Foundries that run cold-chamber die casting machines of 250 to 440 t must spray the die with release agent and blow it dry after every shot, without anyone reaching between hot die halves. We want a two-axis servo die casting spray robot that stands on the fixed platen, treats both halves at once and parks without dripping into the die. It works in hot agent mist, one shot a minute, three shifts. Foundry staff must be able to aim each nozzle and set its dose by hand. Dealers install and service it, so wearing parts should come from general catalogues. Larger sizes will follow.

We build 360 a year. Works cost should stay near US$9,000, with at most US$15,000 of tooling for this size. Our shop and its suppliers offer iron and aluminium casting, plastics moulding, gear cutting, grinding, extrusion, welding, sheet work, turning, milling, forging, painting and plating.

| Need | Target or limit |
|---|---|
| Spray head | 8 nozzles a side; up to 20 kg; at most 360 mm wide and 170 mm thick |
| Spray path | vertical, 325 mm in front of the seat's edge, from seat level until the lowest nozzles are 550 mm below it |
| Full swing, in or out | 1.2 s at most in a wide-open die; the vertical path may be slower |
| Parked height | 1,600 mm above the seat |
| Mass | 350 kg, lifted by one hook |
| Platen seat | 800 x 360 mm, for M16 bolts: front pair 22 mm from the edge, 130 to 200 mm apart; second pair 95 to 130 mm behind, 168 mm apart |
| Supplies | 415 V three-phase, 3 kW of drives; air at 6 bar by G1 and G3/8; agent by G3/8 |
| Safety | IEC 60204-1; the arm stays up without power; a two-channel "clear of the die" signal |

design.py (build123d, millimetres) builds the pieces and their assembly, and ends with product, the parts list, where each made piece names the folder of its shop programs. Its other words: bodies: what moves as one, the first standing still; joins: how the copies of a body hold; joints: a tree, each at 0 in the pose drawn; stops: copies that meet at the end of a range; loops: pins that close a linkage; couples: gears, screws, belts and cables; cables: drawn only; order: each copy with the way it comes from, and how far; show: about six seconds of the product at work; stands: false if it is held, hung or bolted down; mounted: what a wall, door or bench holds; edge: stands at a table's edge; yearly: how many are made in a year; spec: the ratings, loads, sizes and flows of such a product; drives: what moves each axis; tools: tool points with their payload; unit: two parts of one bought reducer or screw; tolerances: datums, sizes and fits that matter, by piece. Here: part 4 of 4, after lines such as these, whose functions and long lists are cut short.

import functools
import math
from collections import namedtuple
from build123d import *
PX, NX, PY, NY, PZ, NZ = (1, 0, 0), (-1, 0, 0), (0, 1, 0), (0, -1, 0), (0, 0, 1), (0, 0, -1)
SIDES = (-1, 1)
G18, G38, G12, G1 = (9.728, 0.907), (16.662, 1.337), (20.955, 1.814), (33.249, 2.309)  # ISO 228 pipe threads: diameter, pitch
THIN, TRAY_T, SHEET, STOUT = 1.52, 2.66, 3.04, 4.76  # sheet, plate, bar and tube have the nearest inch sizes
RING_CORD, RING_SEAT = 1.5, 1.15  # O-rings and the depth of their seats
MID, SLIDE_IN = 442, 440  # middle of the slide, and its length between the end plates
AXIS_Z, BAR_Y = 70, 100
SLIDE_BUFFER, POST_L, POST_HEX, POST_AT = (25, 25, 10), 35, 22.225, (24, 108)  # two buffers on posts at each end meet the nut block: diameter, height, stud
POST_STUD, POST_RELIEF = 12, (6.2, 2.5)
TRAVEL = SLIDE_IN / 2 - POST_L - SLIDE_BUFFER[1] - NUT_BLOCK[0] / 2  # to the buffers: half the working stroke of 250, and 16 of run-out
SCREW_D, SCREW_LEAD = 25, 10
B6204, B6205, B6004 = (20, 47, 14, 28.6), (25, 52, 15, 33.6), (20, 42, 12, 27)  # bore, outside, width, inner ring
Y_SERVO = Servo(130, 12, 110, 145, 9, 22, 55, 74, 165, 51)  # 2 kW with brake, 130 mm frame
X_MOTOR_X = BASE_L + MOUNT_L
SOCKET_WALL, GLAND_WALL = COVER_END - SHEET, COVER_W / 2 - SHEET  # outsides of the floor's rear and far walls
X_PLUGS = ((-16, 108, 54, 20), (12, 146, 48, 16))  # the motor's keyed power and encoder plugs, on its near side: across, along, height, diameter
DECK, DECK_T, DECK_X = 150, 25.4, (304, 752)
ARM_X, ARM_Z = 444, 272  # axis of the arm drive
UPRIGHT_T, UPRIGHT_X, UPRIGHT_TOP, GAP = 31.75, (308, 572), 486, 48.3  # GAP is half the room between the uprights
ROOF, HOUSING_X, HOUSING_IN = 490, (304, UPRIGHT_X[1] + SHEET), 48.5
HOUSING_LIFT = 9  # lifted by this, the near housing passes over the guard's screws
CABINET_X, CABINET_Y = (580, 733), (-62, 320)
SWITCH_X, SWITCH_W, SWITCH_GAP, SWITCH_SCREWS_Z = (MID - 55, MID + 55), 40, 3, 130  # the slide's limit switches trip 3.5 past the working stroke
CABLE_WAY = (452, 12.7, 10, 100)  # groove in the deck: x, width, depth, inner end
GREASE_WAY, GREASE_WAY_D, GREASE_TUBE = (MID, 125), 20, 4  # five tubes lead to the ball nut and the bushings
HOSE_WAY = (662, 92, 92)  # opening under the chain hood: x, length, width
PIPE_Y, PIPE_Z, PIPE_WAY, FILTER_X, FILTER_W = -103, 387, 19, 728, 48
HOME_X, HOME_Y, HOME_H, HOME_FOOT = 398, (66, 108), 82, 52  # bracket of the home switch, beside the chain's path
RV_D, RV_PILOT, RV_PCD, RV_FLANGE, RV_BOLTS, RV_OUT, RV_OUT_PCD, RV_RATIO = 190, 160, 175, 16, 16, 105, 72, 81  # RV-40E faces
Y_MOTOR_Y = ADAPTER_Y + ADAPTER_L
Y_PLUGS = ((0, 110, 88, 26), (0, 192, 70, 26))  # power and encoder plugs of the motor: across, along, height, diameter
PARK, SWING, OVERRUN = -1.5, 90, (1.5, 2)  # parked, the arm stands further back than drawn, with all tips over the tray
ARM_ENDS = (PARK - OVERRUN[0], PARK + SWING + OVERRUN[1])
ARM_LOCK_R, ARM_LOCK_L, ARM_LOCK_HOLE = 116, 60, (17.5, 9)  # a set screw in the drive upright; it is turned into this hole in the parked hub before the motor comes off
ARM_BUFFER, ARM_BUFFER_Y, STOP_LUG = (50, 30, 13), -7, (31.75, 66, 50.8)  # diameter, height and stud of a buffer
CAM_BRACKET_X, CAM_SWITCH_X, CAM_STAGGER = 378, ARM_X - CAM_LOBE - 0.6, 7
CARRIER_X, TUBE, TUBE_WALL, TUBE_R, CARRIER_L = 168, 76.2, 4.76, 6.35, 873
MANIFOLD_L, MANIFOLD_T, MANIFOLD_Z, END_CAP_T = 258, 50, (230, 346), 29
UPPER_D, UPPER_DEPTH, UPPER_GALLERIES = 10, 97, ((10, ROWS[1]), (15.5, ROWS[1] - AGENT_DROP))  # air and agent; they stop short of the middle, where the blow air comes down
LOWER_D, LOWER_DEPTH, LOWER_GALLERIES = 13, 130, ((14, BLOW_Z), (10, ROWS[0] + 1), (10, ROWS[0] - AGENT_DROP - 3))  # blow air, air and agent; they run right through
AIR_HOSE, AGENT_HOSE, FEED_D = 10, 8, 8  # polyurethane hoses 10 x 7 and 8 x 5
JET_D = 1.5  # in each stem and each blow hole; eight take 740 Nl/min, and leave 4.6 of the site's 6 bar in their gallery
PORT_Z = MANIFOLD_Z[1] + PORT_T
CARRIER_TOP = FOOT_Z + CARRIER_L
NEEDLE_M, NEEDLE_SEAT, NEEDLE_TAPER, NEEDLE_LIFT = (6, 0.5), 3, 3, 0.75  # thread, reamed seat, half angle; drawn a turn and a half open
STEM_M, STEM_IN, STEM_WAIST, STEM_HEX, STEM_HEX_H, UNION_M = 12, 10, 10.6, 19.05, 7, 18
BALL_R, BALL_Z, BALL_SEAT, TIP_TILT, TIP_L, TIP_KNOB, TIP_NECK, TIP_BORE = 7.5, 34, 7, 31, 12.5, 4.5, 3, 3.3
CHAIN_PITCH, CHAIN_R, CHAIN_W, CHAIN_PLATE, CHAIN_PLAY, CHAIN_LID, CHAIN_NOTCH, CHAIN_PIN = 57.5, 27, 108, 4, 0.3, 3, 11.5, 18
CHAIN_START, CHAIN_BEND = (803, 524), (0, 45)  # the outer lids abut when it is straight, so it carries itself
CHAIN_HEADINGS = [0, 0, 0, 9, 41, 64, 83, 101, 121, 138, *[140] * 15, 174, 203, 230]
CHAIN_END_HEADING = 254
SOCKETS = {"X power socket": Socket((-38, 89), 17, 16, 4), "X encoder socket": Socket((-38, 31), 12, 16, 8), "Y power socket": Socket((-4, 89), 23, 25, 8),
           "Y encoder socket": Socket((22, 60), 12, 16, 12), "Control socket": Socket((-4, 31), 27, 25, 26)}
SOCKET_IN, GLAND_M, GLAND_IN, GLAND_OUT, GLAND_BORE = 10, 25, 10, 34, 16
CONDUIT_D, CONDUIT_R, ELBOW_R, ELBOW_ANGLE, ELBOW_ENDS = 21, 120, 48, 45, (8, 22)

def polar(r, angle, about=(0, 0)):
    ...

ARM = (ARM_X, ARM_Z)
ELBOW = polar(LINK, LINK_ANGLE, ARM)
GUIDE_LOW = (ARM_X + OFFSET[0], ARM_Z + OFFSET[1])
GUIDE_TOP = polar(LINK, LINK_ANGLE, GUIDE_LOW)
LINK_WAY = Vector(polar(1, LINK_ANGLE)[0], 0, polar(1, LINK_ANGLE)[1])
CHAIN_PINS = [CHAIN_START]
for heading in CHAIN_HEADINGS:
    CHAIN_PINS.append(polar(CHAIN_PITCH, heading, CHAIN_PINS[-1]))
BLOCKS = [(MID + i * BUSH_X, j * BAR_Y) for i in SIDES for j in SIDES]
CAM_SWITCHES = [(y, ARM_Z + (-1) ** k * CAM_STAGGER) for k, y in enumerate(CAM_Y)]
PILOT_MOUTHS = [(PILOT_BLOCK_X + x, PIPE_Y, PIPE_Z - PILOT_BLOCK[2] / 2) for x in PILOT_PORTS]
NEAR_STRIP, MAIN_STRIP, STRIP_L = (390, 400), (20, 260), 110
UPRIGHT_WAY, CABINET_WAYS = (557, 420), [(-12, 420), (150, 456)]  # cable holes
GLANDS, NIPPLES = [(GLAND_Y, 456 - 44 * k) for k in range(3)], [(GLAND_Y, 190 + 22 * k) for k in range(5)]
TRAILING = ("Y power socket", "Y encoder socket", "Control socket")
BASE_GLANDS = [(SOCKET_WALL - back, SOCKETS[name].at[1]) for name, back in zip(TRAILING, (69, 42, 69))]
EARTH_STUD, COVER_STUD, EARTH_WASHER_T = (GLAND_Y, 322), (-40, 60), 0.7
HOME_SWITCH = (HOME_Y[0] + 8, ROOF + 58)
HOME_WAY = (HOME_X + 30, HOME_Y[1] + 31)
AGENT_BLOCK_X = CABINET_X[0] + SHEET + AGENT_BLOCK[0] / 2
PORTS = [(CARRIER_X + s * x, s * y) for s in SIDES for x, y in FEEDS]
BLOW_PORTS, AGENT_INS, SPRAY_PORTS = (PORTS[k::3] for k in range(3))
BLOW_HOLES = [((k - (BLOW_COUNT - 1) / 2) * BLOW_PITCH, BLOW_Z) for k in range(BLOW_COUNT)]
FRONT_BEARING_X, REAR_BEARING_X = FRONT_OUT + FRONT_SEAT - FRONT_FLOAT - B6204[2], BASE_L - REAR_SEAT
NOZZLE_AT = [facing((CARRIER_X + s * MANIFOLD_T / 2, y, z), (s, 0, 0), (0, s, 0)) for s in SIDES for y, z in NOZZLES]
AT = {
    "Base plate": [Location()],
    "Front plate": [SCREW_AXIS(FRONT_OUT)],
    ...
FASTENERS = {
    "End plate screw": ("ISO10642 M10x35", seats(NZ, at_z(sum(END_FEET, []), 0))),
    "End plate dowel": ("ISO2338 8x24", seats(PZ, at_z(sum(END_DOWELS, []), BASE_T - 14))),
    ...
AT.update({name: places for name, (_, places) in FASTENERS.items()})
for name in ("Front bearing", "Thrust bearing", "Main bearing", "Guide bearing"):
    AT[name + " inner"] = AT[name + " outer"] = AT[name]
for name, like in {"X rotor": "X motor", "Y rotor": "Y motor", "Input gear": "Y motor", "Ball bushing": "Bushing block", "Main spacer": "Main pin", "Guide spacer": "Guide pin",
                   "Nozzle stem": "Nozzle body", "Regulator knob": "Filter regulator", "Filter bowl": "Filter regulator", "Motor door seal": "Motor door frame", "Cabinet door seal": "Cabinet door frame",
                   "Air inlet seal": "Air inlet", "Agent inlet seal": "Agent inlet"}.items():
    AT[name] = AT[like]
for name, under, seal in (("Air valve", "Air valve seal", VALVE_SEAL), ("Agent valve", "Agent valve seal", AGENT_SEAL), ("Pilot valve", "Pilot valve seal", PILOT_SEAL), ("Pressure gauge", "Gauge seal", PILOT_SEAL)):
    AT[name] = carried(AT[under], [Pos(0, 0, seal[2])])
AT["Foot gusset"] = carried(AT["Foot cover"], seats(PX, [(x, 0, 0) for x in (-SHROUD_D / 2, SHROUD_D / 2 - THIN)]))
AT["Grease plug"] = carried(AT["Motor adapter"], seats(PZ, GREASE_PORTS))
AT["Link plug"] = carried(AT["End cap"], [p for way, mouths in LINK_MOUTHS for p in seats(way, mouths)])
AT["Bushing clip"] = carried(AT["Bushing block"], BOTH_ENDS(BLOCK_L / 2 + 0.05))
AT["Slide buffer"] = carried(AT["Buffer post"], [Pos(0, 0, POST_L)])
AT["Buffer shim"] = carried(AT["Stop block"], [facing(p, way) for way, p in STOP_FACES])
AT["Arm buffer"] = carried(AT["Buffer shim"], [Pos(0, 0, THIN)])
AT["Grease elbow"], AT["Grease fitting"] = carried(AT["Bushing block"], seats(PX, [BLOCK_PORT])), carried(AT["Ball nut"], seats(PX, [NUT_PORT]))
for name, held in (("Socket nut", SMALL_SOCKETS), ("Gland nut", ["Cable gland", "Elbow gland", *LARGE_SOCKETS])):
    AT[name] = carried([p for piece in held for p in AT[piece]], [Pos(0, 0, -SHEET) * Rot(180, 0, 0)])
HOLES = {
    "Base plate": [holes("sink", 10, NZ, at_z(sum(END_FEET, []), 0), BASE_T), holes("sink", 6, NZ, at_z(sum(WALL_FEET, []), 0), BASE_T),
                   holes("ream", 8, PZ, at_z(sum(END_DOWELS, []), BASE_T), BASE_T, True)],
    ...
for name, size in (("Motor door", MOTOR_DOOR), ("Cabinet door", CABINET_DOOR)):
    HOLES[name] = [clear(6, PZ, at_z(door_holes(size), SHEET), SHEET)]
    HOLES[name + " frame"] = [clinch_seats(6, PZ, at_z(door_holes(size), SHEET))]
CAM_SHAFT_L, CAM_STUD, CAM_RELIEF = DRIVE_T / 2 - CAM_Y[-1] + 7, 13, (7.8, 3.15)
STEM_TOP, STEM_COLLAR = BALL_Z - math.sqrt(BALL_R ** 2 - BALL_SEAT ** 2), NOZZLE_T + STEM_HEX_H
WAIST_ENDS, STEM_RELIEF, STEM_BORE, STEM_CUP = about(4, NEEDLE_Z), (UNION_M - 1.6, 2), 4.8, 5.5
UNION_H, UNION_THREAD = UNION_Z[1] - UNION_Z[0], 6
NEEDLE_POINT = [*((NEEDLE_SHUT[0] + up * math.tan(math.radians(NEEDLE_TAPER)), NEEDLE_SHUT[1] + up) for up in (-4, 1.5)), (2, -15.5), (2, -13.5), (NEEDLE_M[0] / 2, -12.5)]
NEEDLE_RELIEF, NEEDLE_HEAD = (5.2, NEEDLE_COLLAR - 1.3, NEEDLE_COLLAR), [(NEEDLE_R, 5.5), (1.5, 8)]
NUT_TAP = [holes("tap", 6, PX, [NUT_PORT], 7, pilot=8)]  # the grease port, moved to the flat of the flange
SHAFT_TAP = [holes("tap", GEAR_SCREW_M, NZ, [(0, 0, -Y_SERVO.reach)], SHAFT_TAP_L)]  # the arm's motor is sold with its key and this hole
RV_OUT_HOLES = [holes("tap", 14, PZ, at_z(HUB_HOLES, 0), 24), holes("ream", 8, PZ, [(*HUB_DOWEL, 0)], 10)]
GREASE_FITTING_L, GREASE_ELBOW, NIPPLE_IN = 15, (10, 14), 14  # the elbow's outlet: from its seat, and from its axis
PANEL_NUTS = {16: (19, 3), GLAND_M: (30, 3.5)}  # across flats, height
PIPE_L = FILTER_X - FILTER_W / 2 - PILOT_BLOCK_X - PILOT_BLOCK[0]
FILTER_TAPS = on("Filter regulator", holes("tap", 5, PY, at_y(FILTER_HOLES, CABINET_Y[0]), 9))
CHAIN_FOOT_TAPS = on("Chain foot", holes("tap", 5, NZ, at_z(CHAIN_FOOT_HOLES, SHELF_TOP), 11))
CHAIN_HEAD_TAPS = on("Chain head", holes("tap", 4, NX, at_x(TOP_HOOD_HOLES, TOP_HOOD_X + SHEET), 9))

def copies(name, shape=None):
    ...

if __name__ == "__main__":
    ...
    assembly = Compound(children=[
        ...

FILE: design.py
        *copies("Reducer screw"),  # Reducer screw
        *copies("Y motor screw"),  # Y motor screw
        *copies("Input gear screw"),  # Input gear screw
        *copies("Hub screw"),  # Hub screw
        *copies("Hub dowel"),  # Hub dowel
        *copies("Main cap screw"),  # Main cap screw
        *copies("Guide cap screw"),  # Guide cap screw
        *copies("Cam set screw"),  # Cam set screw
        *copies("Cam bracket screw"),  # Cam bracket screw
        *copies("Cam switch nut"),  # Cam switch nut
        *copies("Pad screw"),  # Pad screw
        *copies("Pad dowel"),  # Pad dowel
        *copies("Side clamp screw"),  # Side clamp screw
        *copies("Foot screw"),  # Foot screw
        *copies("Foot cover screw"),  # Foot cover screw
        *copies("Port plate screw"),  # Port plate screw
        *copies("End cap screw"),  # End cap screw
        *copies("Nozzle dowel"),  # Nozzle dowel
        *copies("Tray screw"),  # Tray screw
        *copies("Guard screw"),  # Guard screw
        *copies("Slide switch screw"),  # Slide switch screw
        *copies("Housing screw"),  # Housing screw
        *copies("Motor housing screw"),  # Motor housing screw
        *copies("Arm lock screw"),  # Arm lock screw
        *copies("Arm lock nut"),  # Arm lock nut
        *copies("Cabinet screw"),  # Cabinet screw
        *copies("Door screw"),  # Door screw
        *copies("Home bracket screw"),  # Home bracket screw
        *copies("Home bracket nut"),  # Home bracket nut
        *copies("Home switch screw"),  # Home switch screw
        *copies("Shelf screw"),  # Shelf screw
        *copies("Shelf nut"),  # Shelf nut
        *copies("Hood screw"),  # Hood screw
        *copies("Chain foot screw"),  # Chain foot screw
        *copies("Chain head screw"),  # Chain head screw
        *copies("Air block screw"),  # Air block screw
        *copies("Agent block screw"),  # Agent block screw
        *copies("Pilot block screw"),  # Pilot block screw
        *copies("Strip screw"),  # Strip screw
        *copies("Strip nut"),  # Strip nut
        *copies("Filter screw"),  # Filter screw
        *copies("Nipple nut"),  # Nipple nut
        *copies("Earth screw"),  # Earth screw
        *copies("Earth nut"),  # Earth nut
    ])


# ---------------------------------------------------------------- product

def every(*names):
    return [f"{name}-{k + 1}" for name in names for k in range(len(AT[name]))]


def some(name, *numbers):
    return [f"{name}-{k}" for k in numbers]


def pairs(a, b, how):
    """Joins the copies of a to those of b in turn, an equal share to each."""
    return [[copy, every(b)[k * len(AT[b]) // len(AT[a])], how] for k, copy in enumerate(every(a))]


def thread(male, size, z0, z1, at=(0, 0)):
    return {"male": male, "d": size[0], "pitch": size[1], "from": [*at, z0], "to": [*at, z1]}


def tapped(rows):
    return [{"male": False, "d": r.d, "pitch": r.pitch, "from": list(p), "to": list(p - r.way * r.depth)} for r in rows if r.kind == "tap" for p in r.points]


def along(male, size, a, b):
    return {"male": male, "d": size[0], "pitch": size[1], "from": list(a), "to": list(b)}


GREY, YELLOW, BLACK = "#b4bab2 paint", "#f0d21c paint", "black plastic"
S235, DC01, AL, BRASS = "mild steel S235", "steel DC01", "aluminium 6061-T6", "brass C360"
MADE = {
    (S235, GREY): ["Base plate", "Front plate", "Rear plate", "Side wall", "Bar cap", "Screw cap", "Carriage plate", "Drive upright", "Near upright", "Frame tie", "Stop block", "Front dog", "Rear dog", "Chain shelf"],
    (S235, "zinc steel"): ["Motor mount", "Bushing block", "Nut block", "Motor adapter", "Cam", "Cam shaft", "Main spacer", "Guide spacer", "Buffer post"],
    (DC01, "zinc steel"): ["Buffer shim"],
    (S235, YELLOW): ["Arm flange", "Stop lug", "Drive tube", "Home flag", "Drive eye", "Guide tube", "Carrier tube", "Carrier pad", "Foot flange", "Home bracket", "Lift strap"],
    (S235, "black paint"): ["Guide eye", "Side clamp"],
    (DC01, GREY): ["Motor cover", "Cover floor", "Switch guard", "Near housing", "Motor housing hood", "Motor housing floor", "Motor housing back", "Motor door frame", "Motor door",
                   "Valve cabinet", "Cabinet door frame", "Cabinet door", "Shelf gusset", "Chain hood", "Cam bracket"],
    (DC01, YELLOW): ["Top hood", "Foot cover", "Foot gusset"],
    ("hardened shaft steel", "chrome"): ["Guide bar"],  # the stock comes ground to h6 and hard-chromed; only its ends are machined
    ("steel C45", "steel"): ["Main pin", "Guide pin"],
    ("stainless steel 303", "stainless steel"): ["Main cap", "Guide cap"],
    ("stainless steel 304", "#78767a stainless steel"): ["Drip tray"],
    (AL, "aluminium"): ["Pivot bracket", "Air block", "Agent block", "Pilot block"],
    (AL, "#7a7266 aluminium"): ["Port plate", "Manifold", "End cap"],
    (BRASS, "chrome"): ["Nozzle body", "Nozzle stem", "Nozzle nut", "Nozzle needle"],
    (BRASS, "brass"): ["Nozzle tip"],
}
PIECES = {name: {"folder": name.lower().replace(" ", "_"), "material": material, "finish": finish} for (material, finish), names in MADE.items() for name in names}
for name in ("Manifold", "Nozzle body", "Arm flange", "Cam bracket", "Motor adapter", "Stop block", "Buffer post", "Front plate", "Rear plate", "End cap", "Drive upright"):
    PIECES[name]["threads"] = tapped(HOLES[name])
PIECES["Nozzle stem"]["threads"] = [thread(True, (STEM_M, 1), -STEM_IN, 2), thread(True, (UNION_M, 1), STEM_COLLAR + STEM_RELIEF[1], STEM_TOP)]
PIECES["Nozzle nut"]["threads"] = [thread(False, (UNION_M, 1), 0, UNION_THREAD)]
PIECES["Nozzle needle"]["threads"] = [thread(True, NEEDLE_M, NEEDLE_POINT[-2][1], NEEDLE_RELIEF[1])]
PIECES["Buffer post"]["threads"] += [thread(True, (8, 1.25), -POST_STUD, -POST_RELIEF[1])]  # set with thread lock
PIECES["Cam shaft"]["threads"] = [thread(True, (10, 1.5), -CAM_STUD, -CAM_RELIEF[1])]  # set with thread lock
BLACKENED = ("Guard screw", "Hood screw", "Foot cover screw", "Foot screw", "Hub screw", "Reducer screw", "Input gear screw", "Deck screw", "Cam set screw", "Pad screw", "Side clamp screw")
for name, (spec, _) in FASTENERS.items():
    PIECES[name] = {"bought": spec + " with thread lock" * name.endswith("screw"), "finish": "blackened steel" if name in BLACKENED else "steel" if "dowel" in name else "zinc steel"}


def bought(name, material, finish, grams=None, **more):
    return {"bought": name, "material": material, "finish": finish, **({"grams": grams} if grams else {}), **more}


X_MOTOR = "AC servo motor 1 kW 400 V, 3.18 N m at 3000 rpm, 80 mm frame, with absolute encoder, thermal protector and keyed angle plugs"
Y_MOTOR = "AC servo motor 2 kW 400 V, 9.55 N m at 2000 rpm, 130 mm frame, with shaft seal, absolute encoder, thermal protector and 24 V brake 13.7 N m"
REDUCER = "cycloidal reducer RV-40E, 81:1, 412 N m, with main bearings and lip seal"
BALL_SCREW = "ball screw SFU2510, 25 x 10, with wipers and machined journals"
FILTER = "modular filter regulator G3/8, 0.5 to 8.5 bar, with clamp-on pipe adapters and wall bracket"
STEEL = "bearing steel 100Cr6"
PIECES.update({
    **{f"{name} {ring}": bought(f"BEARING {size}", STEEL, "steel") for ring in ("inner", "outer")  # sealed against the spray, and greased for life
       for name, size in (("Front bearing", "6204-2RS, 20 x 47 x 14"), ("Main bearing", "6205-2RS, 25 x 52 x 15"), ("Guide bearing", "6004-2RS, 20 x 42 x 12"))},
    **{f"Thrust bearing {ring}": bought("angular contact ball bearing 7204 B-2RS, 20 x 47 x 14", STEEL, "steel", grams) for ring, grams in (("inner", 35), ("outer", 75))},
    "Ball bushing": bought("self-aligning linear ball bushing, 38.1 x 60.3 x 76.2, 17 kN, with wipers and grease groove", STEEL, "steel", 390),
    "Bushing clip": bought("circlip DIN 471 60 x 2", "spring steel", "blackened steel", flexible=True),
    "Slide buffer": bought("polyurethane stop buffer 25 x 25, 95 Shore A, on a steel plate with M8 stud, with thread lock", "TPU", "black rubber", 28, threads=[thread(True, (8, 1.25), 0, -SLIDE_BUFFER[2])]),
    "Ball screw": bought(BALL_SCREW, STEEL, "steel", 1850, threads=[thread(True, (20, 1), REAR_BEARING_X - MID + 2 * B6204[2], REAR_BEARING_X - MID + 2 * B6204[2] + 9)]),
    "Ball nut": bought(BALL_SCREW, STEEL, "steel", 620, threads=tapped(NUT_TAP)),
    "Locknut": bought("bearing locknut KM4, M20 x 1, self-locking", "steel C45", "steel", threads=[thread(False, (20, 1), 0, 6)]),
    "Bearing shim": bought("shim ring DIN 988 37 x 47 x 0.3", "spring steel", "steel"),
    "Pivot shim": bought("shim ring 20 x 25 x 0.5, from a set of 0.1 to 1", "spring steel", "steel"),
    "Earth washer": bought("toothed lock washer DIN 6798 A 6.4", "spring steel", "zinc steel"),
    **{name: bought(f"{kind} M25 x 1.5 with cable clamp, for corrugated conduit 21, IP68", "PA6", BLACK, grams, threads=[thread(True, (GLAND_M, 1.5), 0, -GLAND_IN)])
       for name, kind, grams in (("Cable gland", "straight conduit gland", 25), ("Elbow gland", "45 degree swivel conduit gland", 35))},
    **{name: bought(f"gland locknut M{m} x 1.5", BRASS, "chrome", threads=[thread(False, (m, 1.5), 0, PANEL_NUTS[m][1])]) for name, m in (("Socket nut", 16), ("Gland nut", GLAND_M))},
    "Wall grommet": bought("open grommet 28 x 20", "rubber EPDM", "black rubber"),
    "Roof grommet": bought("open grommet 14 x 6", "rubber EPDM", "black rubber"),
    "Coupling": bought("disc coupling 44 x 50 with clamp hubs, 15 to 19, 15 N m", AL, "aluminium", 160),
    "X motor": bought(X_MOTOR, AL, "black paint", 2600),
    "X rotor": bought(X_MOTOR, "steel C45", "steel", 1100),
    "Y motor": bought(Y_MOTOR, AL, "black paint", 6600),
    "Y rotor": bought(Y_MOTOR, "steel C45", "steel", 3400, threads=tapped(SHAFT_TAP)),
    "Reducer": bought(REDUCER, "ductile iron", "blackened steel", 3100),
    "Reducer output": bought(REDUCER, "alloy steel 42CrMo4", "steel", 6200, threads=tapped(RV_OUT_HOLES)),
    "Input gear": bought(REDUCER, "case-hardening steel 16MnCr5", "steel", 400),
    "Grease plug": bought("hexagon socket pipe plug G1/8, with sealant", "steel C10C", "zinc steel", threads=[thread(True, G18, -8.5, -0.5)]),
    "Link plug": bought("hexagon socket pipe plug G1/8, stainless, with sealant", "stainless steel 303", "stainless steel", threads=[thread(True, G18, -8.5, -0.5)]),
    "Grease fitting": bought("high-pressure push-in fitting M6 for grease tube 4, with sealant", BRASS, "chrome", 6, threads=[thread(True, (6, 1), 0, -5)]),
    "Grease elbow": bought("high-pressure push-in swivel elbow M6 for grease tube 4, with sealant", BRASS, "chrome", 10, threads=[thread(True, (6, 1), 0, -5)]),
    "Grease nipple": bought("bulkhead grease nipple DIN 71412, M8 x 1, for grease tube 4", "steel C10C", "zinc steel", 9, threads=[thread(True, (8, 1), 0, -NIPPLE_IN)]),
    "Arm buffer": bought("polyurethane stop buffer 50 x 30, 95 Shore A, on a steel plate with M10 stud, with thread lock", "TPU", "black rubber", 130, threads=[thread(True, (10, 1.5), 0, -ARM_BUFFER[2])]),
    "Lifting eye": bought("lifting eye bolt DIN 580 M16, 700 kg", "steel C10C", "zinc steel", 280, threads=[thread(True, (16, 2), 0, -27)]),
    "Arm lock screw": bought(f"hexagon socket grub screw M16 x {ARM_LOCK_L}, 45H", "alloy steel 42CrMo4", "blackened steel", threads=[thread(True, (16, 2), 0, -ARM_LOCK_L)]),  # without thread lock, as it is turned for service
    "Arm lock nut": bought("thin hexagon nut M16", "steel C10C", "zinc steel", threads=[thread(False, (16, 2), 0, 8)]),
    "Drain tail": bought("weld-on hose tail 13", "stainless steel 304", "stainless steel"),
    "Cam switch": bought("inductive proximity switch M8 x 1, 24 V PNP, 2 mm", "stainless steel 303", "stainless steel", 25, threads=[thread(True, (8, 1), 0, -45)]),
    "Slide switch": bought("inductive proximity limit switch, block type, 24 V PNP, 5 mm", "PBT-GF30", "#9aa098 plastic", 90),
    "Home switch": bought("inductive safety home switch, block type, 24 V, two channels, 8 mm", "PBT-GF30", BLACK, 60),
    "Terminal strip": bought("terminal strip on DIN rail, 13 double-deck terminals, 24 V", "PA6", "grey plastic", 190),
    **{name: bought(f"keyed M{s.shell} panel socket, {s.poles} poles, {rating}, IP67, M{s.thread} x 1.5 behind", BRASS, "chrome", grams, threads=[thread(True, (s.thread, 1.5), 0, -SOCKET_IN)])
       for (name, s), (rating, grams) in zip(SOCKETS.items(), (("630 V 14 A", 35), ("30 V 2 A", 20), ("630 V 28 A", 70), ("30 V 1.5 A", 20), ("150 V 8 A", 85)))},
    "Blind grommet": bought("blind grommet 14", "rubber EPDM", "black rubber"),
    "Door standoff": {"bought": "STANDOFF M6x25"},
    "Motor door seal": bought("self-adhesive EPDM foam tape 12 x 8", "foam", "black rubber"),
    "Cabinet door seal": bought("self-adhesive EPDM foam tape 12 x 8, long", "foam", "black rubber"),
    **{f"{name} fitting": bought(f"push-in fitting G1/8 for hose {d}, with sealing ring", BRASS, "chrome", 18, threads=[thread(True, G18, 0, -6)]) for name, d in (("Air", AIR_HOSE), ("Agent", AGENT_HOSE))},
    "Air inlet": bought("hexagon nipple G1, with collar", BRASS, "brass", threads=[thread(True, G1, 0, -16)]),
    "Agent inlet": bought("hexagon nipple G3/8, with collar", BRASS, "brass", threads=[thread(True, G38, 0, -11)]),
    **{name: bought(f"bonded seal {size}, steel and NBR", "steel DC01", "zinc steel") for name, size in (("Air inlet seal", "G1"), ("Air valve seal", "G1/2"), ("Pilot valve seal", "G1/8"), ("Gauge seal", "G1/8"))},
    **{name: bought("bonded seal G3/8, stainless steel and FKM", "stainless steel 304", "stainless steel") for name in ("Agent inlet seal", "Agent valve seal")},
    "Air valve": bought("2/2 solenoid valve on a swivel nipple G1/2, 24 V 8 W, 10 bar", BRASS, "brass", 750, threads=[thread(True, G12, 0, -14)]),
    "Agent valve": bought("air-piloted 2/2 valve on a swivel nipple G3/8, FKM seals, 10 bar", "stainless steel 316", "stainless steel", 480, threads=[thread(True, G38, 0, -12)]),
    "Pilot valve": bought("5/2 solenoid pilot valve G1/8, 24 V 3 W", AL, "aluminium", 130, threads=[thread(True, G18, 0, -9)]),
    "Air pipe": bought("barrel nipple 3/8 inch, with sealant", "stainless steel 304", "stainless steel", threads=[thread(True, G38, -10, 1), thread(True, G38, PIPE_L - 1, PIPE_L + 10)]),
    "Filter regulator": bought(FILTER, "aluminium A380", GREY, 360,
                               threads=[*(along(False, G38, (s * FILTER_W / 2, 0, 0), (s * 12, 0, 0)) for s in SIDES), along(False, G18, (0, -FILTER_W / 2, 0), (0, -14, 0)), *tapped(FILTER_TAPS)]),
    "Filter bowl": bought(FILTER, "PC", "#b0b3b4 plastic", 60),
    "Regulator knob": bought(FILTER, "acetal (POM)", "#4a4a48 plastic", 50),
    "Pressure gauge": bought("pressure gauge 36 mm, 10 bar, G1/8", BRASS, GREY, 60, threads=[thread(True, G18, -10, 0)]),
    "Chain link": bought("closed self-supporting cable chain link 42 x 90, pitch 57.5, with back stop", "PA6-GF30", BLACK, 125),
    "Chain foot": bought("cable chain end bracket, fixed end, with brass inserts", "PA6-GF30", BLACK, 140, threads=tapped(CHAIN_FOOT_TAPS)),
    "Chain head": bought("cable chain end bracket, moving end, with brass inserts", "PA6-GF30", BLACK, 190, threads=tapped(CHAIN_HEAD_TAPS)),
    "Chain pin": bought("cable chain pivot pin 18", "acetal (POM)", "#f0d21c plastic"),
    "Check valve": bought("press-in cartridge check valve 5.5 x 7.3, opens at 0.8 bar", "stainless steel 303", "stainless steel", 1),
    **{name: {"bought": f"ORING {bore}x{RING_CORD}", "material": "rubber FKM"} for name, bore in (
        ("Stem O-ring", STEM_M), ("Agent O-ring", 5.5), ("Needle O-ring", 5.5), ("Port O-ring", 10.5), ("Reducer O-ring", RV_PILOT), ("Motor O-ring", Y_SERVO.spigot),
        ("Upper gallery O-ring", UPPER_D + 1), ("Lower gallery O-ring", LOWER_D + 1))},
})

LINKS = len(CHAIN_HEADINGS)
NOZZLE_PARTS = ["Nozzle body", "Nozzle stem", "Nozzle nut", "Nozzle tip", "Nozzle needle", "Check valve", "Stem O-ring", "Agent O-ring", "Needle O-ring", "Nozzle dowel"]


def guide_pivot(k):
    """What stands still in the lower (0) or upper (1) pivot of the guide link."""
    return [*some("Guide pin", k + 1), *some("Guide spacer", k + 1), *some("Guide bearing inner", 2 * k + 1, 2 * k + 2), *some("Guide cap", 2 * k + 1, 2 * k + 2), *some("Guide cap screw", *range(8 * k + 1, 8 * k + 9))]


BODIES = {
    "base": every("Base plate"),
    "ball screw": every("Ball screw", "Front bearing inner", "Thrust bearing inner", "Locknut", "Coupling", "X rotor"),
    "carriage": every(
        "Bushing block", "Ball bushing", "Bushing clip", "Nut block", "Ball nut", "Ball nut screw", "Carriage plate", "Deck screw", "Deck dowel", "Drive upright", "Near upright", "Frame tie", "Reducer", "Reducer O-ring", "Motor adapter",
        "Reducer screw", "Motor O-ring", "Y motor", "Y motor screw", "Stop block", "Arm buffer", "Lifting eye", "Cam bracket", "Cam bracket screw", "Cam switch", "Cam switch nut", "Drip tray", "Tray screw", "Switch guard",
        "Guard screw", "Slide switch", "Slide switch screw", "Near housing", "Housing screw", "Motor housing hood", "Motor housing floor", "Motor housing back", "Motor housing screw", "Arm lock screw", "Arm lock nut", "Motor door frame", "Motor door seal", "Motor door",
        "Valve cabinet", "Cabinet screw", "Cabinet door frame", "Cabinet door seal", "Cabinet door", "Door standoff", "Door screw", "Blind grommet", "Home bracket", "Home bracket screw", "Home switch",
        "Home switch screw", "Chain shelf", "Shelf gusset", "Shelf screw", "Chain hood", "Hood screw", "Chain foot", "Chain foot screw", "Air block", "Air block screw", "Air valve", "Air inlet", "Agent block",
        "Agent block screw", "Agent valve", "Agent inlet", "Pilot block", "Pilot block screw", "Pilot valve", "Air pipe", "Filter regulator", "Filter bowl", "Regulator knob", "Pressure gauge", "Terminal strip",
        "Strip screw", "Strip nut", "Shelf nut", "Home bracket nut", "Filter screw", "Grease plug", "Wall grommet", "Roof grommet", "Drain tail", "Air inlet seal", "Agent inlet seal", "Cable gland",
        "Grease fitting", "Grease elbow", "Grease nipple", "Nipple nut", "Buffer shim", "Air valve seal", "Agent valve seal", "Pilot valve seal", "Gauge seal", "Pivot shim")
    + [f"Earth {name}-1" for name in ("screw", "washer", "nut")] + some("Gland nut", 1, 2, 3) + guide_pivot(0),
    "arm rotor": every("Y rotor", "Input gear", "Input gear screw"),
    "drive link": every("Reducer output", "Arm flange", "Stop lug", "Hub screw", "Hub dowel", "Drive tube", "Home flag", "Drive eye", "Main bearing outer", "Cam shaft", "Cam", "Cam set screw"),
    "guide link": every("Guide tube", "Guide eye", "Guide bearing outer"),
    "carrier": every(
        "Carrier tube", "Carrier pad", "Foot flange", "Top hood", "Side clamp", "Side clamp screw", "Pivot bracket", "Pad screw", "Pad dowel", "Main pin", "Main spacer", "Main bearing inner", "Main cap", "Main cap screw",
        "Foot cover", "Foot gusset", "Foot cover screw", "Foot screw", "Port plate", "Port plate screw", "Port O-ring", "Air fitting", "Agent fitting", "Manifold", "Upper gallery O-ring", "Lower gallery O-ring", "End cap", "Link plug", "End cap screw", "Chain head", "Chain head screw",
        *NOZZLE_PARTS) + guide_pivot(1) + some("Chain pin", 2 * LINKS + 1, 2 * LINKS + 2),
    **{f"chain {k}": [f"Chain link-{k}", *some("Chain pin", 2 * k - 1, 2 * k)] for k in range(1, LINKS + 1)},
}

JOINS = [
    # MIG fillet welds, 8 mm on the frame and the stop lug; those behind the frame ties are dressed flush. The drain tail is welded by TIG
    # The stop lug has no bead on the face that meets its buffer, and the top hood none over the side clamp; the foot flange's is 4 mm
    *[[f"{a}-1", f"{b}-1", "weld"] for a, b in (
        ("Drive upright", "Carriage plate"), ("Near upright", "Carriage plate"), ("Drive tube", "Arm flange"), ("Drive tube", "Drive eye"), ("Home flag", "Drive tube"), ("Carrier pad", "Carrier tube"), ("Foot flange", "Carrier tube"),
        ("Top hood", "Carrier tube"), ("Motor housing hood", "Motor housing floor"), ("Motor door frame", "Motor housing hood"), ("Motor door frame", "Motor housing floor"), ("Cabinet door frame", "Valve cabinet"),
        ("Motor housing back", "Motor housing hood"), ("Motor housing back", "Motor housing floor"),
        ("Stop block", "Drive upright"), ("Stop block", "Near upright"), ("Stop lug", "Arm flange"), ("Shelf gusset", "Valve cabinet"), ("Drain tail", "Drip tray"))],
    *pairs("Guide eye", "Guide tube", "weld"), *pairs("Foot gusset", "Foot cover", "weld"), *pairs("Frame tie", "Drive upright", "weld"), *pairs("Frame tie", "Near upright", "weld"),
    *pairs("End plate dowel", "Base plate", "press"), *pairs("Hub dowel", "Reducer output", "press"),
    *[[dowel, f"Bushing block-{2 * k + 1}", "press"] for k, dowel in enumerate(every("Deck dowel"))], *pairs("Pad dowel", "Carrier pad", "press"), *pairs("Check valve", "Nozzle body", "press"),
    *pairs("Front bearing inner", "Ball screw", "press"),
    *pairs("Main bearing outer", "Drive eye", "press"), *pairs("Guide bearing outer", "Guide eye", "press"),
    *pairs("Bushing clip", "Ball bushing", "snap"), *pairs("Blind grommet", "Valve cabinet", "snap"),
    *pairs("Regulator knob", "Filter regulator", "press"),
    *pairs("Filter bowl", "Filter regulator", "press"),
    *pairs("Roof grommet", "Motor housing hood", "snap"), *[[f"Wall grommet-{k}", f"{wall}-1", "snap"] for k, wall in ((1, "Valve cabinet"), (2, "Valve cabinet"), (3, "Motor housing floor"))],
    *pairs("Ball screw", "Coupling", "clamp"), *pairs("X rotor", "Coupling", "clamp"),
    *[[f"Door standoff-{k + 1}", ("Motor door frame-1", "Cabinet door frame-1")[k // 4], "press"] for k in range(8)],
    *pairs("Home bracket nut", "Motor housing hood", "press"), *pairs("Shelf nut", "Valve cabinet", "press"), *pairs("Strip nut", "Valve cabinet", "press"), *pairs("Nozzle dowel", "Nozzle body", "press"),
    *pairs("Motor door seal", "Motor door frame", "glue"), *pairs("Cabinet door seal", "Cabinet door frame", "glue"),
    *[[pin, (every("Chain link") + every("Chain head"))[k // 2], "press"] for k, pin in enumerate(every("Chain pin"))],
]


def hinge(name, on_body, moves, xz, **more):
    return {"name": name, "type": "hinge", "on": on_body, "moves": moves, "at": [xz[0], 0, xz[1]], "axis": NY, **more}


CHAIN_SET = [b - a for a, b in zip([0, *CHAIN_HEADINGS], CHAIN_HEADINGS)]
JOINTS = [
    {"name": "slide", "type": "slide", "on": "base", "moves": "carriage", "at": [MID, 0, AXIS_Z], "axis": PX, "range": [-TRAVEL, TRAVEL]},
    {"name": "ball screw", "type": "hinge", "on": "base", "moves": "ball screw", "at": [REAR_BEARING_X, 0, AXIS_Z], "axis": PX},
    hinge("arm", "carriage", "drive link", ARM, range=list(ARM_ENDS)),
    hinge("arm rotor", "carriage", "arm rotor", ARM),
    hinge("main pivot", "drive link", "carrier", ELBOW),
    hinge("guide pivot", "carriage", "guide link", GUIDE_LOW),
    *[hinge(f"chain {k + 1}", f"chain {k}" if k else "carriage", f"chain {k + 1}", CHAIN_PINS[k], limp=True, range=[bend - CHAIN_SET[k] for bend in CHAIN_BEND]) for k in range(LINKS)],
]


def put(what, way, travel=150):
    return {"put": every(what) if isinstance(what, str) and what[0] != "@" else [what] if isinstance(what, str) else what, "from": list(way), "travel": travel}


def first(what):
    return {"put": every(what) if isinstance(what, str) else what}


def axial(name, numbers=None, travel=40, sign=1, also=()):
    """Steps that bring copies in along their own z, one step for each direction."""
    ways = {}
    for k in numbers or range(1, len(AT[name]) + 1):
        ways.setdefault(tuple(round(sign * v, 4) + 0.0 for v in Plane(AT[name][k - 1]).z_dir), []).extend(f"{n}-{k}" for n in (name, *also))
    return [put(names, way, travel) for way, names in ways.items()]


def group(name, *steps):
    return {"group": name, "steps": list(steps)}


def bushing_steps(k):
    return [group(f"bushing {k}", first(some("Bushing block", k)), put(some("Ball bushing", k), PX), *axial("Bushing clip", (2 * k - 1, 2 * k), 15), *axial("Grease elbow", [k], 20),
                  *([put(some("Deck dowel", (k + 1) // 2), PZ, 20)] if k % 2 else []))]


def sealed(valve):
    return [*axial(f"{valve} seal", travel=20), *axial(valve, travel=20)]


def through_door(names, drop=0):
    """To the inside of the motor housing's rear wall, past the rim of the door frame."""
    return {"put": names, "path": [[-50, 0, 0], *([[0, 0, -drop]] if drop else []), [0, 90, 0]]}


def eye_steps(size, k):
    """Two bearings and their spacer go into eye k."""
    ring = lambda n: axial(f"{size} bearing outer", [n], also=[f"{size} bearing inner"])
    return [*ring(2 * k - 1), put(some(f"{size} spacer", k), PY), *ring(2 * k)]


def buffer_steps(k, way):
    """The arm's buffer k takes its shim on its stud, and comes in between the uprights from way."""
    stud = Plane(AT["Arm buffer"][k - 1]).z_dir * ARM_BUFFER[2]
    return [group(f"arm buffer {k}", first(some("Arm buffer", k)), *axial("Buffer shim", [k], 20, -1)), {"put": [f"@arm buffer {k}"], "path": [list(stud), list(Vector(way) * 200)]}]

def nozzle_steps(k):
    plane = Plane(NOZZLE_AT[k - 1])
    one = lambda name: some(name, k)
    return [group(f"needle {k}", first(one("Nozzle needle")), put(one("Needle O-ring"), PZ, 25)),
            group(f"nozzle {k}", first(one("Nozzle body")), put(f"@needle {k}", NZ, 30), put(one("Check valve") + one("Nozzle dowel"), -plane.z_dir, 20), put(some("Stem O-ring", 2 * k), plane.z_dir, 20),
                  put(one("Nozzle stem"), plane.z_dir, 40), put(some("Stem O-ring", 2 * k - 1) + one("Agent O-ring"), -plane.z_dir, 20)),
            put(f"@nozzle {k}", plane.z_dir, 30)]


def tip_steps(k):
    """The tip goes straight through its nut from behind and is then aimed."""
    plane, aim = Plane(NOZZLE_AT[k - 1]), {"at": list(AT["Nozzle tip"][k - 1].position), "angle": -TIP_TILT}
    return [group(f"tip {k}", first(some("Nozzle nut", k)), {**put(some("Nozzle tip", k), -plane.z_dir, 40), "turn": {**aim, "axis": list(plane.x_dir)}}), put(f"@tip {k}", plane.z_dir, 30)]


ORDER = [
    # Slide: the blocks are screwed under the frame, and both bars then go through them
    first("Base plate"), put("End plate dowel", PZ, 30),
    *[step for k in range(1, 5) for step in bushing_steps(k)],
    group("screw set", first(every("Ball screw", "Ball nut")), put("Nut block", PX, 350), *axial("Ball nut screw"), *axial("Grease fitting", travel=20)),
    group("frame", first("Carriage plate"), put("Drive upright", PZ, 30), put("Near upright", PZ, 30), put("Stop block", PZ), put("Frame tie", PX, 30)),
    group("carriage", first(["@frame"]), *[put(f"@bushing {k}", NZ, 20) for k in range(1, 5)], put("@screw set", NZ, 100), *axial("Deck screw")),
    group("front end", first("Front plate"), *axial("Buffer post", (1, 2), 20), *axial("Slide buffer", (1, 2), 20)),
    group("slide", first("Rear plate"), *axial("Buffer post", (3, 4), 20), *axial("Slide buffer", (3, 4), 20), put("Guide bar", NX, 50), *axial("Bar cap", (3, 4)), *axial("Bar screw", (3, 4)),
          put("@carriage", NX, 400),
          *[step for k in (1, 2) for step in axial("Thrust bearing outer", [k], 80, also=["Thrust bearing inner"])], put("Locknut", PX, 50),
          put("@front end", NX, 100), *axial("Bar cap", (1, 2)), *axial("Bar screw", (1, 2)), put(every("Front bearing outer", "Front bearing inner"), NX, 40),
          *axial("Screw cap"), *axial("Screw cap screw")),
    put("@slide", PZ), *axial("End plate screw"), put(some("Side wall", 1), NY, 40), put(some("Side wall", 2), PY, 40), *axial("Side wall screw"),
    put(every("Front dog", "Rear dog"), NY, 40), *axial("Dog screw"),
    put("Lift strap", PY, 40), *axial("Lift strap screw"),
    group("motor mount", first("Motor mount"), put("Bearing shim", NX, 20)), put("@motor mount", PX, 40), put("Coupling", PX, 80), put(every("X motor", "X rotor"), PX, 60), *axial("X motor screw", travel=110),
    group("cover floor", first("Cover floor"), *[step for name in ("screw", "washer", "nut") for step in axial(f"Earth {name}", [2], 20)],
          put(every(*SOCKETS), PX, 40), put(every("Socket nut") + some("Gland nut", 7, 8), NX, 320), *axial("Elbow gland"),
          {"put": some("Gland nut", 4, 5, 6), "path": [[0, -20, 0], [-300, 0, 0]]}),
    put("@cover floor", PX, 260), *axial("Cover screw", (1, 3, 4)),
    # The slide motor's two leads are plugged in while the cover is off
    put("Motor cover", PX, 330), *axial("Cover screw", [2]), *axial("Cover floor screw", travel=20),
    # Arm drive
    put(every("Reducer", "Reducer output"), PY, 80), put("Reducer O-ring", PY, 80), group("adapter", first("Motor adapter"), *axial("Grease plug", travel=20)), put("@adapter", PY, 80),
    *axial("Reducer screw", travel=70), put("Motor O-ring", PY, 20),
    # The motor's brake holds the shaft while the input gear's screw is tightened to 10 N m
    group("arm motor", first(every("Y motor", "Y rotor")), put("Input gear", NY, 60), *axial("Input gear screw", travel=70)), put("@arm motor", PY, 120),
    *axial("Y motor screw"),
    # Links
    group("drive link", first("Arm flange"), put("Drive tube", NY, 50), put("Stop lug", NY, 30), put("Home flag", PY, 20), put("Drive eye", LINK_WAY, 50), *eye_steps("Main", 1)),
    *axial("Hub dowel", travel=30), {"put": ["@drive link"], "path": [[0, -14, 0], [-300, 0, 0]]}, *axial("Hub screw", travel=100),
    # The hub goes on and comes off through the buffers' places, so they are screwed in after it
    *buffer_steps(1, LINK_WAY), *buffer_steps(2, PX),
    group("guide link", first("Guide tube"), put(some("Guide eye", 1), -LINK_WAY, 40), put(some("Guide eye", 2), LINK_WAY, 40), *eye_steps("Guide", 1), *eye_steps("Guide", 2)),
    put("@guide link", LINK_WAY, 200), put(some("Guide pin", 1), NY), *axial("Pivot shim"), *axial("Guide cap", (1, 2)), *axial("Guide cap screw", range(1, 9)),
    group("carrier", first("Carrier tube"), put("Foot flange", NZ, 30), put("Carrier pad", PX, 30), put("Top hood", PZ, 30), put("Pad dowel", PX, 20), put(some("Pivot bracket", 1), PX, 30),
          *axial("Pad screw", range(1, 5)), put("Side clamp", NY, 30), *axial("Side clamp screw")),
    put("@carrier", NX, 250), *axial("Main cap", [1]), *axial("Main cap screw", range(1, 5)), *axial("Guide cap", [3]), *axial("Guide cap screw", range(9, 13)), put(every("Main pin") + some("Guide pin", 2), PY),
    # The pins and their caps line the far cheek up, and only then is it screwed to the pad
    put(some("Pivot bracket", 2), PY, 40), *axial("Main cap", [2]), *axial("Guide cap", [4]), *axial("Main cap screw", range(5, 9)), *axial("Guide cap screw", range(13, 17)), *axial("Pad screw", range(5, 9)),
    # Switches, valves and housings
    *axial("Cam shaft"), *[step for k in (1, 2, 3) for step in (put(some("Cam", k), NY, 60), *axial("Cam set screw", [k], 25))],
    group("cam switches", first("Cam bracket"), put("Cam switch", PX, 40), put("Cam switch nut", PX, 40)), put("@cam switches", NY, 80), *axial("Cam bracket screw"),
    group("pilot valves", first("Pilot block"), *sealed("Pilot valve")), put("@pilot valves", NY, 80), *axial("Pilot block screw", travel=70),
    put(some("Terminal strip", 1), NY, 60), *axial("Strip screw", (1, 2)), put("Slide switch", NY, 40), *axial("Slide switch screw", travel=50),
    group("tray", first("Drip tray"), *axial("Drain tail", travel=20)), put("@tray", NX, 40),
    {"put": every("Tray screw"), "path": [[-30, 0, 0], [-30, 0, 40], [-330, 0, 40]]},
    group("motor hood", first("Motor housing hood"), *axial("Home bracket nut", travel=15)),
    group("motor housing", first("Motor housing floor"), put("@motor hood", PZ, 30), put("Motor housing back", NY, 60), put("Motor door frame", PY, 30),
          *axial("Door standoff", (1, 2, 3, 4)), put("Motor door seal", PY, 40),
          *axial("Cable gland"), through_door(some("Gland nut", 1, 2, 3), 20), *axial("Grease nipple"), through_door(every("Nipple nut")), *axial("Wall grommet", [3], 15), *axial("Roof grommet", travel=15),
          *axial("Earth screw", [1], 20), through_door(some("Earth washer", 1)), through_door(some("Earth nut", 1))),
    put("@motor housing", PY, 400), *axial("Motor housing screw", travel=360), *axial("Arm lock screw", travel=360), *axial("Arm lock nut", travel=360), put("Motor door", PY, 40), *axial("Door screw", (1, 2, 3, 4)),
    group("home switch", first("Home bracket"), put("Home switch", PX, 30), *axial("Home switch screw")), put("@home switch", PZ, 20), *axial("Home bracket screw"), *axial("Lifting eye"),
    group("air valves", first("Air block"), *sealed("Air valve")), group("agent valves", first("Agent block"), *sealed("Agent valve")),
    group("cabinet", first("Valve cabinet"), {"put": every("Shelf nut"), "path": [[0, 0, -15], [200, 0, -15]]}, *axial("Strip nut", travel=15), put("Cabinet door frame", PX, 30), put("Shelf gusset", NY, 20),
          *axial("Door standoff", (5, 6, 7, 8)), put("Cabinet door seal", PX, 40), *axial("Blind grommet", travel=15),
          put(some("Terminal strip", 2), PX, 200), *axial("Strip screw", (3, 4)),
          {"put": ["@agent valves"], "path": [[0, -30, 0], [200, -30, 0]]}, *axial("Agent block screw"), *axial("Agent inlet seal"), *axial("Agent inlet"), *axial("Wall grommet", (1, 2), 15)),
    put("@cabinet", PX, 220), {"put": every("Cabinet screw"), "path": [[0, 0, 45], [200, 0, 45]]},
    {"put": ["@air valves"], "path": [[0, -30, 20], [160, -30, 20]]}, *axial("Air block screw"), *axial("Air inlet seal"), *axial("Air inlet"),
    put("Air pipe", PX, 40), put(every("Filter regulator", "Filter bowl", "Regulator knob"), PX, 40), {"put": every("Filter screw"), "path": [[0, 60, 0], [100, 60, 0]]},
    *axial("Gauge seal", travel=20), *axial("Pressure gauge", travel=20), put("Switch guard", PZ, 30), *axial("Guard screw"),
    {"put": every("Near housing"), "path": [[0, 0, HOUSING_LIFT], [0, -150, 0]]}, *axial("Housing screw"),
    # Spray head
    group("head", first("Manifold"), *axial("Upper gallery O-ring", travel=20), *axial("Lower gallery O-ring", travel=20), *axial("End cap", travel=20), *axial("End cap screw", travel=50),
          *axial("Link plug", travel=20), put("Port O-ring", PZ, 20), put("Port plate", PZ, 20),
          *axial("Port plate screw"), *axial("Air fitting", travel=20), *axial("Agent fitting", travel=20), *[step for k in range(1, len(NOZZLE_AT) + 1) for step in nozzle_steps(k)],
          *[step for k in range(1, len(NOZZLE_AT) + 1) for step in tip_steps(k)]),
    {"put": ["@head"], "path": [[0, 0, -30], [-200, 0, -30]]}, *axial("Foot screw"),
    *[step for k, way in ((1, NY), (2, PY)) for step in (group(f"foot cover {k}", first(some("Foot cover", k)), put(some("Foot gusset", 2 * k - 1, 2 * k), PZ, 200)), put(f"@foot cover {k}", way, 80))],
    *axial("Foot cover screw"),
    # Chain
    put("Chain shelf", PZ, 20), *axial("Shelf screw"), put("Chain hood", PZ, 20), *axial("Hood screw"), put("Chain foot", PZ, 20), *axial("Chain foot screw"),
    put("Chain head", PZ, 100), *axial("Chain head screw"),
    *[{"put": [link], "in_place": "threaded"} for link in every("Chain link")], *axial("Chain pin", travel=20),  # the links are snapped together, and their lids shut over the hoses
    put("Cabinet door", PX, 40), *axial("Door screw", (5, 6, 7, 8)),
]


def bends(body, corners, r):
    """Points and headings of a run of straights, joined by arcs of radius r."""
    corners = [Vector(c) for c in corners]
    ways = [(b - a).normalized() for a, b in zip(corners, corners[1:])]
    points = [(corners[0], ways[0])]
    for corner, a, b in zip(corners[1:], ways, ways[1:]):
        back = r * math.tan(math.radians(a.get_angle(b)) / 2)
        points += [(corner - a * back, a), (corner + b * back, b)]
    points.append((corners[-1], ways[-1]))
    return [[body, [round(v, 2) for v in p], [round(v, 4) for v in w]] for p, w in points]


def lead(d, *corners, body="carriage", finish="black rubber"):
    return {"d": d, "finish": finish, "through": bends(body, corners, 3.4 * d)}


def trailing(k, d, finish, corners):
    """A lead from the carriage to its socket, and the conduit that takes it over the slide in a standing loop.
    Each conduit is cut as long as its loop: 90 mm more than the front end of the travel takes."""
    (y, z), (x, level), socket = GLANDS[k], BASE_GLANDS[k], SOCKETS[TRAILING[k]].at
    way, back = Vector(0, *polar(1, ELBOW_ANGLE)), ELBOW_R * math.tan(math.radians(ELBOW_ANGLE / 2))
    corner = Vector(x, GLAND_WALL + ELBOW_ENDS[0] + back, level)
    mouth = corner + way * (back + ELBOW_ENDS[1])
    turn = mouth + way * LOOP_OUT
    start, loop = bends("carriage", [*corners, (HOUSING_X[1] + GLAND_OUT, y, z)], 3.4 * d), bends("base", [turn - Vector(CONDUIT_R + 1, 0, 0), turn, mouth], CONDUIT_R)[1:]
    inside = bends("base", [mouth, corner, (x, GLAND_WALL, level)], ELBOW_R)[1:] + bends("base", [(x, GLAND_WALL, level), (x, *socket), (SOCKET_X, *socket)], 3.4 * d)[1:]
    return [{"d": d, "finish": finish, "through": start + loop + inside}, {"d": CONDUIT_D, "finish": "black plastic", "through": start[-1:] + loop}]


def grease_line(k, way, level, floor, place):
    """From a bushing's elbow or the nut's fitting to the middle of the carriage, across it clear of the buffers, up through the deck and along the motor housing's floor to its nipple."""
    (x, y), nipple, wall = (GREASE_WAY[0] + way[0], GREASE_WAY[1] + way[1]), NIPPLES[place], 536 - 5 * place
    if k < len(BLOCKS):
        start = (AT["Grease elbow"][k] * Pos(GREASE_ELBOW[1], 0, GREASE_ELBOW[0])).position
        out = Vector(start.X, start.Y, level)
    else:
        start, out = ((AT["Grease fitting"][0] * Pos(0, 0, GREASE_FITTING_L + more)).position for more in (0, 14))
    return lead(GREASE_TUBE, start, out, (x, out.Y, level), (x, y, level), (x, y, floor), (wall, 260, floor), (wall, nipple[0] - 40, floor), (wall, *nipple), (HOUSING_X[1] - NIPPLE_IN, *nipple), finish="white plastic")


def hose(d, lane, valve, level, port, turn):
    """From a valve's outlet up through the hood, along its lane of the chain and down the carrier to its fitting."""
    x, (px, py), inner, end = HOSE_WAY[0], port, 0.72 * lane, CHAIN_PINS[-1]
    heading = lambda a: [polar(1, a)[0], 0, polar(1, a)[1]]
    through = bends("carriage", [valve, (*valve[:2], level), (x, lane, level), (x, lane, CHAIN_START[1]), (CHAIN_START[0] - CHAIN_PITCH / 2, lane, CHAIN_START[1])], 3.4 * d)
    for k, (p, a) in enumerate(zip(CHAIN_PINS, CHAIN_HEADINGS)):
        middle = polar(CHAIN_PITCH / 2, a, p)
        through.append([f"chain {k + 1}", [middle[0], lane, middle[1]], heading(a)])
    duct = polar(CHAIN_PITCH / 2, CHAIN_END_HEADING - 8, end)
    through += [["carrier", [duct[0], 0.93 * lane, duct[1]], heading(CHAIN_END_HEADING - 6)], ["carrier", [CARRIER_X + 20, inner, CARRIER_TOP], heading(260)]]
    through += bends("carrier", [(px, inner, CARRIER_TOP - 200), (px, inner, turn[0]), (px, py, turn[1]), (px, py, PORT_Z + 22)], 3.4 * d)
    return {"d": d, "finish": "black plastic", "through": through}


AIR_OUT = [tuple((p * Pos(0, 0, 80)).position) for p in AT["Air valve"]]
AGENT_OUT = [tuple((p * Pos(0, 0, 66)).position) for p in AT["Agent valve"]]
TURNS = ((478, 405), (488, 412), (500, 420))
STRIP_X, SOCKET_X = CABINET_X[0] + SHEET + 36, SOCKET_WALL - SOCKET_IN
NEAR_LOW, NEAR_HIGH, WAY_X, WAY_Z = NEAR_STRIP[1] - 21, NEAR_STRIP[1] + 21, *UPRIGHT_WAY
PILOT_XS, PILOT_END = [x for x, _, _ in PILOT_MOUTHS], AT["Pilot valve"][0].position.Z - 80
LOOP_OUT, X_POWER, X_ENCODER = 445, SOCKETS["X power socket"].at, SOCKETS["X encoder socket"].at

# The controller's cabinet stands apart and is left out; its cables end at five panel sockets on the base's motor cover. No two are alike, so each plug fits one socket only.
# 415 V three-phase, behind a 16 A breaker, feeds two servo drives there. X drive, 3 A (9 A peak): M17 socket, 4 x 1.5 mm2, earth also to the cover's stud; X encoder, 5 V: M12 socket, 8 poles.
# Y drive, 6 A (18 A peak) and its 24 V, 0.8 A brake output: M23 socket, 4 x 2.5 + 2 x 0.75 mm2, earth also to the housing's stud; Y encoder, 5 V: M12 socket, 6 screened pairs for constant flexing.
# 24 V DC, from the controller's supply and its 3 A fuse: M27 socket, 25 x 0.5 mm2 to the main terminal strip. PLC outputs: four air valves (0.33 A each) and, by the near strip, two pilot valves (0.13 A each).
# PLC inputs, by the near strip: three cam switches. The two-channel home switch goes to the safety relay, which releases the die.
# The two slide switches go by the near strip to the X drive's overtravel inputs: with 10 ms of delay the slide stops 7.7 past their trip point, which lies 12.5 before the buffers.
# The outer cams signal 18 degrees before each end of the swing; the controller stops an arm that has not begun to slow there, which takes 9 degrees from full speed.
# The controller's two-channel stop button, and the doors of the cell that fences the links in, cut the valves' 24 V and make a category 1 stop (SS1): both drives brake at their peak torque,
# and then their torque is removed and the arm's brake is set. Without power, each drive's dynamic brake shorts its motor's windings.
# Site air comes to the G1 inlet for spraying and blowing, and to the filter regulator for the pilot valves; agent comes to the G3/8 inlet at 3 to 5 bar.
CABLES = [
    *[hose(d, s * lane, valve, level, PORTS[3 * k + n], TURNS[n]) for k, s in enumerate(SIDES) for n, (d, lane, valve, level) in enumerate((
        (AIR_HOSE, 7, AIR_OUT[1 + k], 350 + 20 * k), (AGENT_HOSE, 21, AGENT_OUT[k], 426 + 12 * k), (AIR_HOSE, 35, AIR_OUT[3 * k], 330 + 60 * k)))],
    *[lead(d, (X_MOTOR_X + along + plug / 2, 6 - high, AXIS_Z - across), (SOCKET_X - 55, 6 - high, AXIS_Z - across), (SOCKET_X - 18, y, z), (SOCKET_X, y, z), body="base", finish=colour)
      for d, (across, along, high, plug), (y, z), colour in zip((9, 7), X_PLUGS, (X_POWER, X_ENCODER), ("orange rubber", "grey rubber"))],
    *[cable for k, (d, (_, along_motor, high, _), (y, z), colour) in enumerate(zip((14, 9), Y_PLUGS, GLANDS, ("orange rubber", "grey rubber")))
      for cable in trailing(k, d, colour, [(ARM_X, Y_MOTOR_Y + along_motor, ARM_Z + high), (ARM_X, Y_MOTOR_Y + along_motor, z), (500, y, z)])],
    *trailing(2, 13.5, "grey rubber", [(STRIP_X, 20, MAIN_STRIP[1]), (705, 60, MAIN_STRIP[1]), (705, CABINET_WAYS[1][0] + 3, CABINET_WAYS[1][1]), (505, CABINET_WAYS[1][0] + 3, CABINET_WAYS[1][1]), (505, *GLANDS[2])]),
    *[grease_line(k, *route) for k, route in enumerate((
        ((0, -5), 119, 179, 2), ((-5.5, 0), 112, 184, 4), ((0, 0.5), 114, 174, 1), ((5.5, 0), 112, 164, 0), ((0, 6), 106, 169, 3)))],
    lead(3, (UPRIGHT_X[1] - 9, *EARTH_STUD), (535, *EARTH_STUD), (535, Y_MOTOR_Y + Y_PLUGS[0][1], ARM_Z + 78), (ARM_X + 13, Y_MOTOR_Y + Y_PLUGS[0][1], ARM_Z + 78), finish="green plastic"),
    lead(3, (SOCKET_WALL - 12, *COVER_STUD), (SOCKET_X - 16, *COVER_STUD), (SOCKET_X - 16, X_POWER[0], X_POWER[1] - 6.5), (SOCKET_X, X_POWER[0], X_POWER[1] - 6.5), body="base", finish="green plastic"),
    *[lead(4, (625, y, z - 20), (625, y, 282 + 5 * k), (640, 100, 282 + 5 * k), (645, 54 - 6 * k, 270), (STRIP_X, 54 - 6 * k, 270)) for k, (_, y, z) in enumerate(AIR_OUT)],
    lead(4, (HOME_X + 13, HOME_SWITCH[0] + 8, HOME_SWITCH[1]), (HOME_X + 13, HOME_Y[1] - 4, HOME_SWITCH[1]), (*HOME_WAY, HOME_SWITCH[1] - 20), (*HOME_WAY, CABINET_WAYS[1][1]),
         *[(x, CABINET_WAYS[1][0] - 7.5, CABINET_WAYS[1][1]) for x in (520, 612)], (640, 2, 310), (640, 2, 272), (STRIP_X, 2, 272)),
    *[lead(3, (CAM_SWITCH_X - 52, y, z), (335, y, z), (335, y, 335 + 5 * k), (378 - 6 * k, -95, 335 + 5 * k), (378 - 6 * k, -95, NEAR_LOW)) for k, (y, z) in enumerate(CAM_SWITCHES)],
    *[lead(4, (x - s * SWITCH_W / 2, -180, DECK - 6.5), (CABLE_WAY[0] + s * 3, -180, DECK - 6.5), (CABLE_WAY[0] + s * 3, -CABLE_WAY[3] - 2, DECK - 6.5), (CABLE_WAY[0] + s * 3, -CABLE_WAY[3] - 2, 195),
           (320, -100 + s * 4, 195), (320, -100 + s * 4, 358), (357 + s * 3, -100, 358), (357 + s * 3, -100, NEAR_LOW)) for s, x in zip(SIDES, SWITCH_X)],
    *[lead(4, (x, PIPE_Y + 8, PILOT_END), (x, PIPE_Y + 8, 268 - 6 * k), (480 - 5 * k, PIPE_Y + 8, 268 - 6 * k), (480 - 5 * k, PIPE_Y + 8, 350 - 6 * k), (420 - 6 * k, -95, 350 - 6 * k), (420 - 6 * k, -95, NEAR_LOW))
      for k, x in enumerate(PILOT_XS)],
    lead(7, (410, -92, NEAR_HIGH), (410, -92, 455), (470, -104, 455), (WAY_X + 3, -104, WAY_Z + 3), (WAY_X + 3, -12, WAY_Z + 3), (655, -12, WAY_Z + 3), (655, -10, MAIN_STRIP[1]), (STRIP_X, -10, MAIN_STRIP[1]), finish="grey rubber"),
    *[lead(4, (x, PIPE_Y - 8, PILOT_END), (x, PIPE_Y - 8, 268 - 6 * k), (480 - 6 * k, PIPE_Y - 8, 268 - 6 * k), (480 - 6 * k, PIPE_Y - 8, WAY_Z - 5), (WAY_X - 5 + 6 * k, PIPE_Y - 8, WAY_Z - 5),
           (WAY_X - 5 + 6 * k, -9 - 6 * k, WAY_Z - 5), (715, -9 - 6 * k, WAY_Z - 5), (715, y, z - 43), (AGENT_BLOCK_X + 58, y, z - 43), finish="blue plastic") for k, (x, (_, y, z)) in enumerate(zip(PILOT_XS, AGENT_OUT))],
]

# The chain under its own weight: the bends of its first and last links at each angle of the arm. Those between stand straight on their back stops; None is a link that closes the loop.
DOWN = PARK + SWING
CHAIN_HANGS = {PARK: ((0, 0, 0, None, 16, 23, None, 25, 21, 15, 8, 2), (4, 11, 21, 34)), 30: ((0, 1, 15, None, 32, 32, None, 16, 8), (8, 17, 29)),
               65: ((0, 15, 29, None, 37, 29, None, 9), (4, 14, 25)), DOWN: ((0, 20, 33, None, 39, 31, None, 9), (2, 11, 21))}


def pose(arm, slide, seconds, steady=False):
    foot, head = CHAIN_HANGS[arm]
    bent = enumerate([*foot, *[0] * (LINKS - len(foot) - len(head)), *head])
    return {"move": {"arm": arm, "slide": slide, **{f"chain {k + 1}": bend - CHAIN_SET[k] for k, bend in bent if bend is not None}}, "seconds": seconds, "steady": steady}


product = {
    "name": "Two-axis servo die casting spray robot",
    "yearly": 360,
    "pieces": PIECES,
    "bodies": BODIES,
    "joins": JOINS,
    "joints": JOINTS,
    "stops": [{"joint": "slide", "at": s * TRAVEL, "between": ["Nut block-1", f"Slide buffer-{k}"]} for s, k in ((-1, 1), (1, 3))]
    + [{"joint": "arm", "at": end, "between": [f"{name}-1", f"Arm buffer-{k + 1}"]} for k, (end, name) in enumerate(zip(ARM_ENDS, ("Drive tube", "Stop lug")))],
    "loops": [{"between": ["guide link", "carrier"], "at": [GUIDE_TOP[0], 0, GUIDE_TOP[1]], "axis": NY},
              {"between": [f"chain {LINKS}", "carrier"], "at": [CHAIN_PINS[-1][0], 0, CHAIN_PINS[-1][1]], "axis": NY}],
    "couples": [{"follows": "ball screw", "drive": "slide", "ratio": -360 / SCREW_LEAD, "between": ["Ball screw-1", "Ball nut-1"], "unit": True},
                {"follows": "arm rotor", "drive": "arm", "ratio": RV_RATIO, "between": ["Input gear-1", "Reducer output-1"], "unit": True}],
    # Slide: 3.18 N m on a 10 mm lead at 90%. Arm: 9.55 N m x 81 at 80% is 620 N m, held to the reducer's 412 N m and 1,029 N m.
    "drives": [{"joint": "slide", "by": ["X motor-1", "X rotor-1"], "rated": 1800, "peak": 5400, "speed": 350, "brake": False},
               {"joint": "arm", "by": ["Y motor-1", "Y rotor-1"], "rated": 412, "peak": 1029, "speed": 148, "brake": True}],
    # The arm takes a head of 20 kg; the payload is what may be added to the 9 kg head that is drawn.
    "tools": [{"on": "Manifold-1", "at": [CARRIER_X, 0, MANIFOLD_Z[0]], "payload_kg": 11}],
    "cables": CABLES,
    "order": ORDER,
    "show": [pose(30, 20, 0.5, True), pose(65, 45, 0.5, True), pose(DOWN, 60, 0.5, True), pose(DOWN, -110, 1), pose(65, 110, 1.2), pose(DOWN, 110, 0.7),
             pose(65, 80, 0.4, True), pose(30, 40, 0.5, True), pose(PARK, 0, 0.6, True)],
    "tolerances": {"together": [["Base plate", "Front plate"], ["Base plate", "Rear plate"]]},
    "stands": False,
    "mounted": ["Base plate-1"],
    "edge": [-1, 0, 0],
    "spec": {"grams": 300000,
             "size": [None, None, 1400], "volts": 415, "watts": 3000, "mates": [["Air inlet-1", "G1"], ["Agent inlet-1", "G3/8"], ["Filter regulator-1", "G3/8"]],
             "loads": [{"on": "Lifting eye-1", "newtons": 3000, "way": PZ}, {"in": "Manifold-1", "bar": 6}],
             "flows": [{"of": "air", "bar": 6, "in": [*SPRAY_PORTS[0], PORT_Z + 15], "out": list((AT["Nozzle tip"][0] * Pos(0, 0, TIP_L + 2)).position), "bore": JET_D},
                       {"of": "air", "bar": 6, "in": [*BLOW_PORTS[0], PORT_Z + 15], "out": [CARRIER_X - MANIFOLD_T / 2 + 1, *BLOW_HOLES[-1]], "bore": JET_D}]},
}
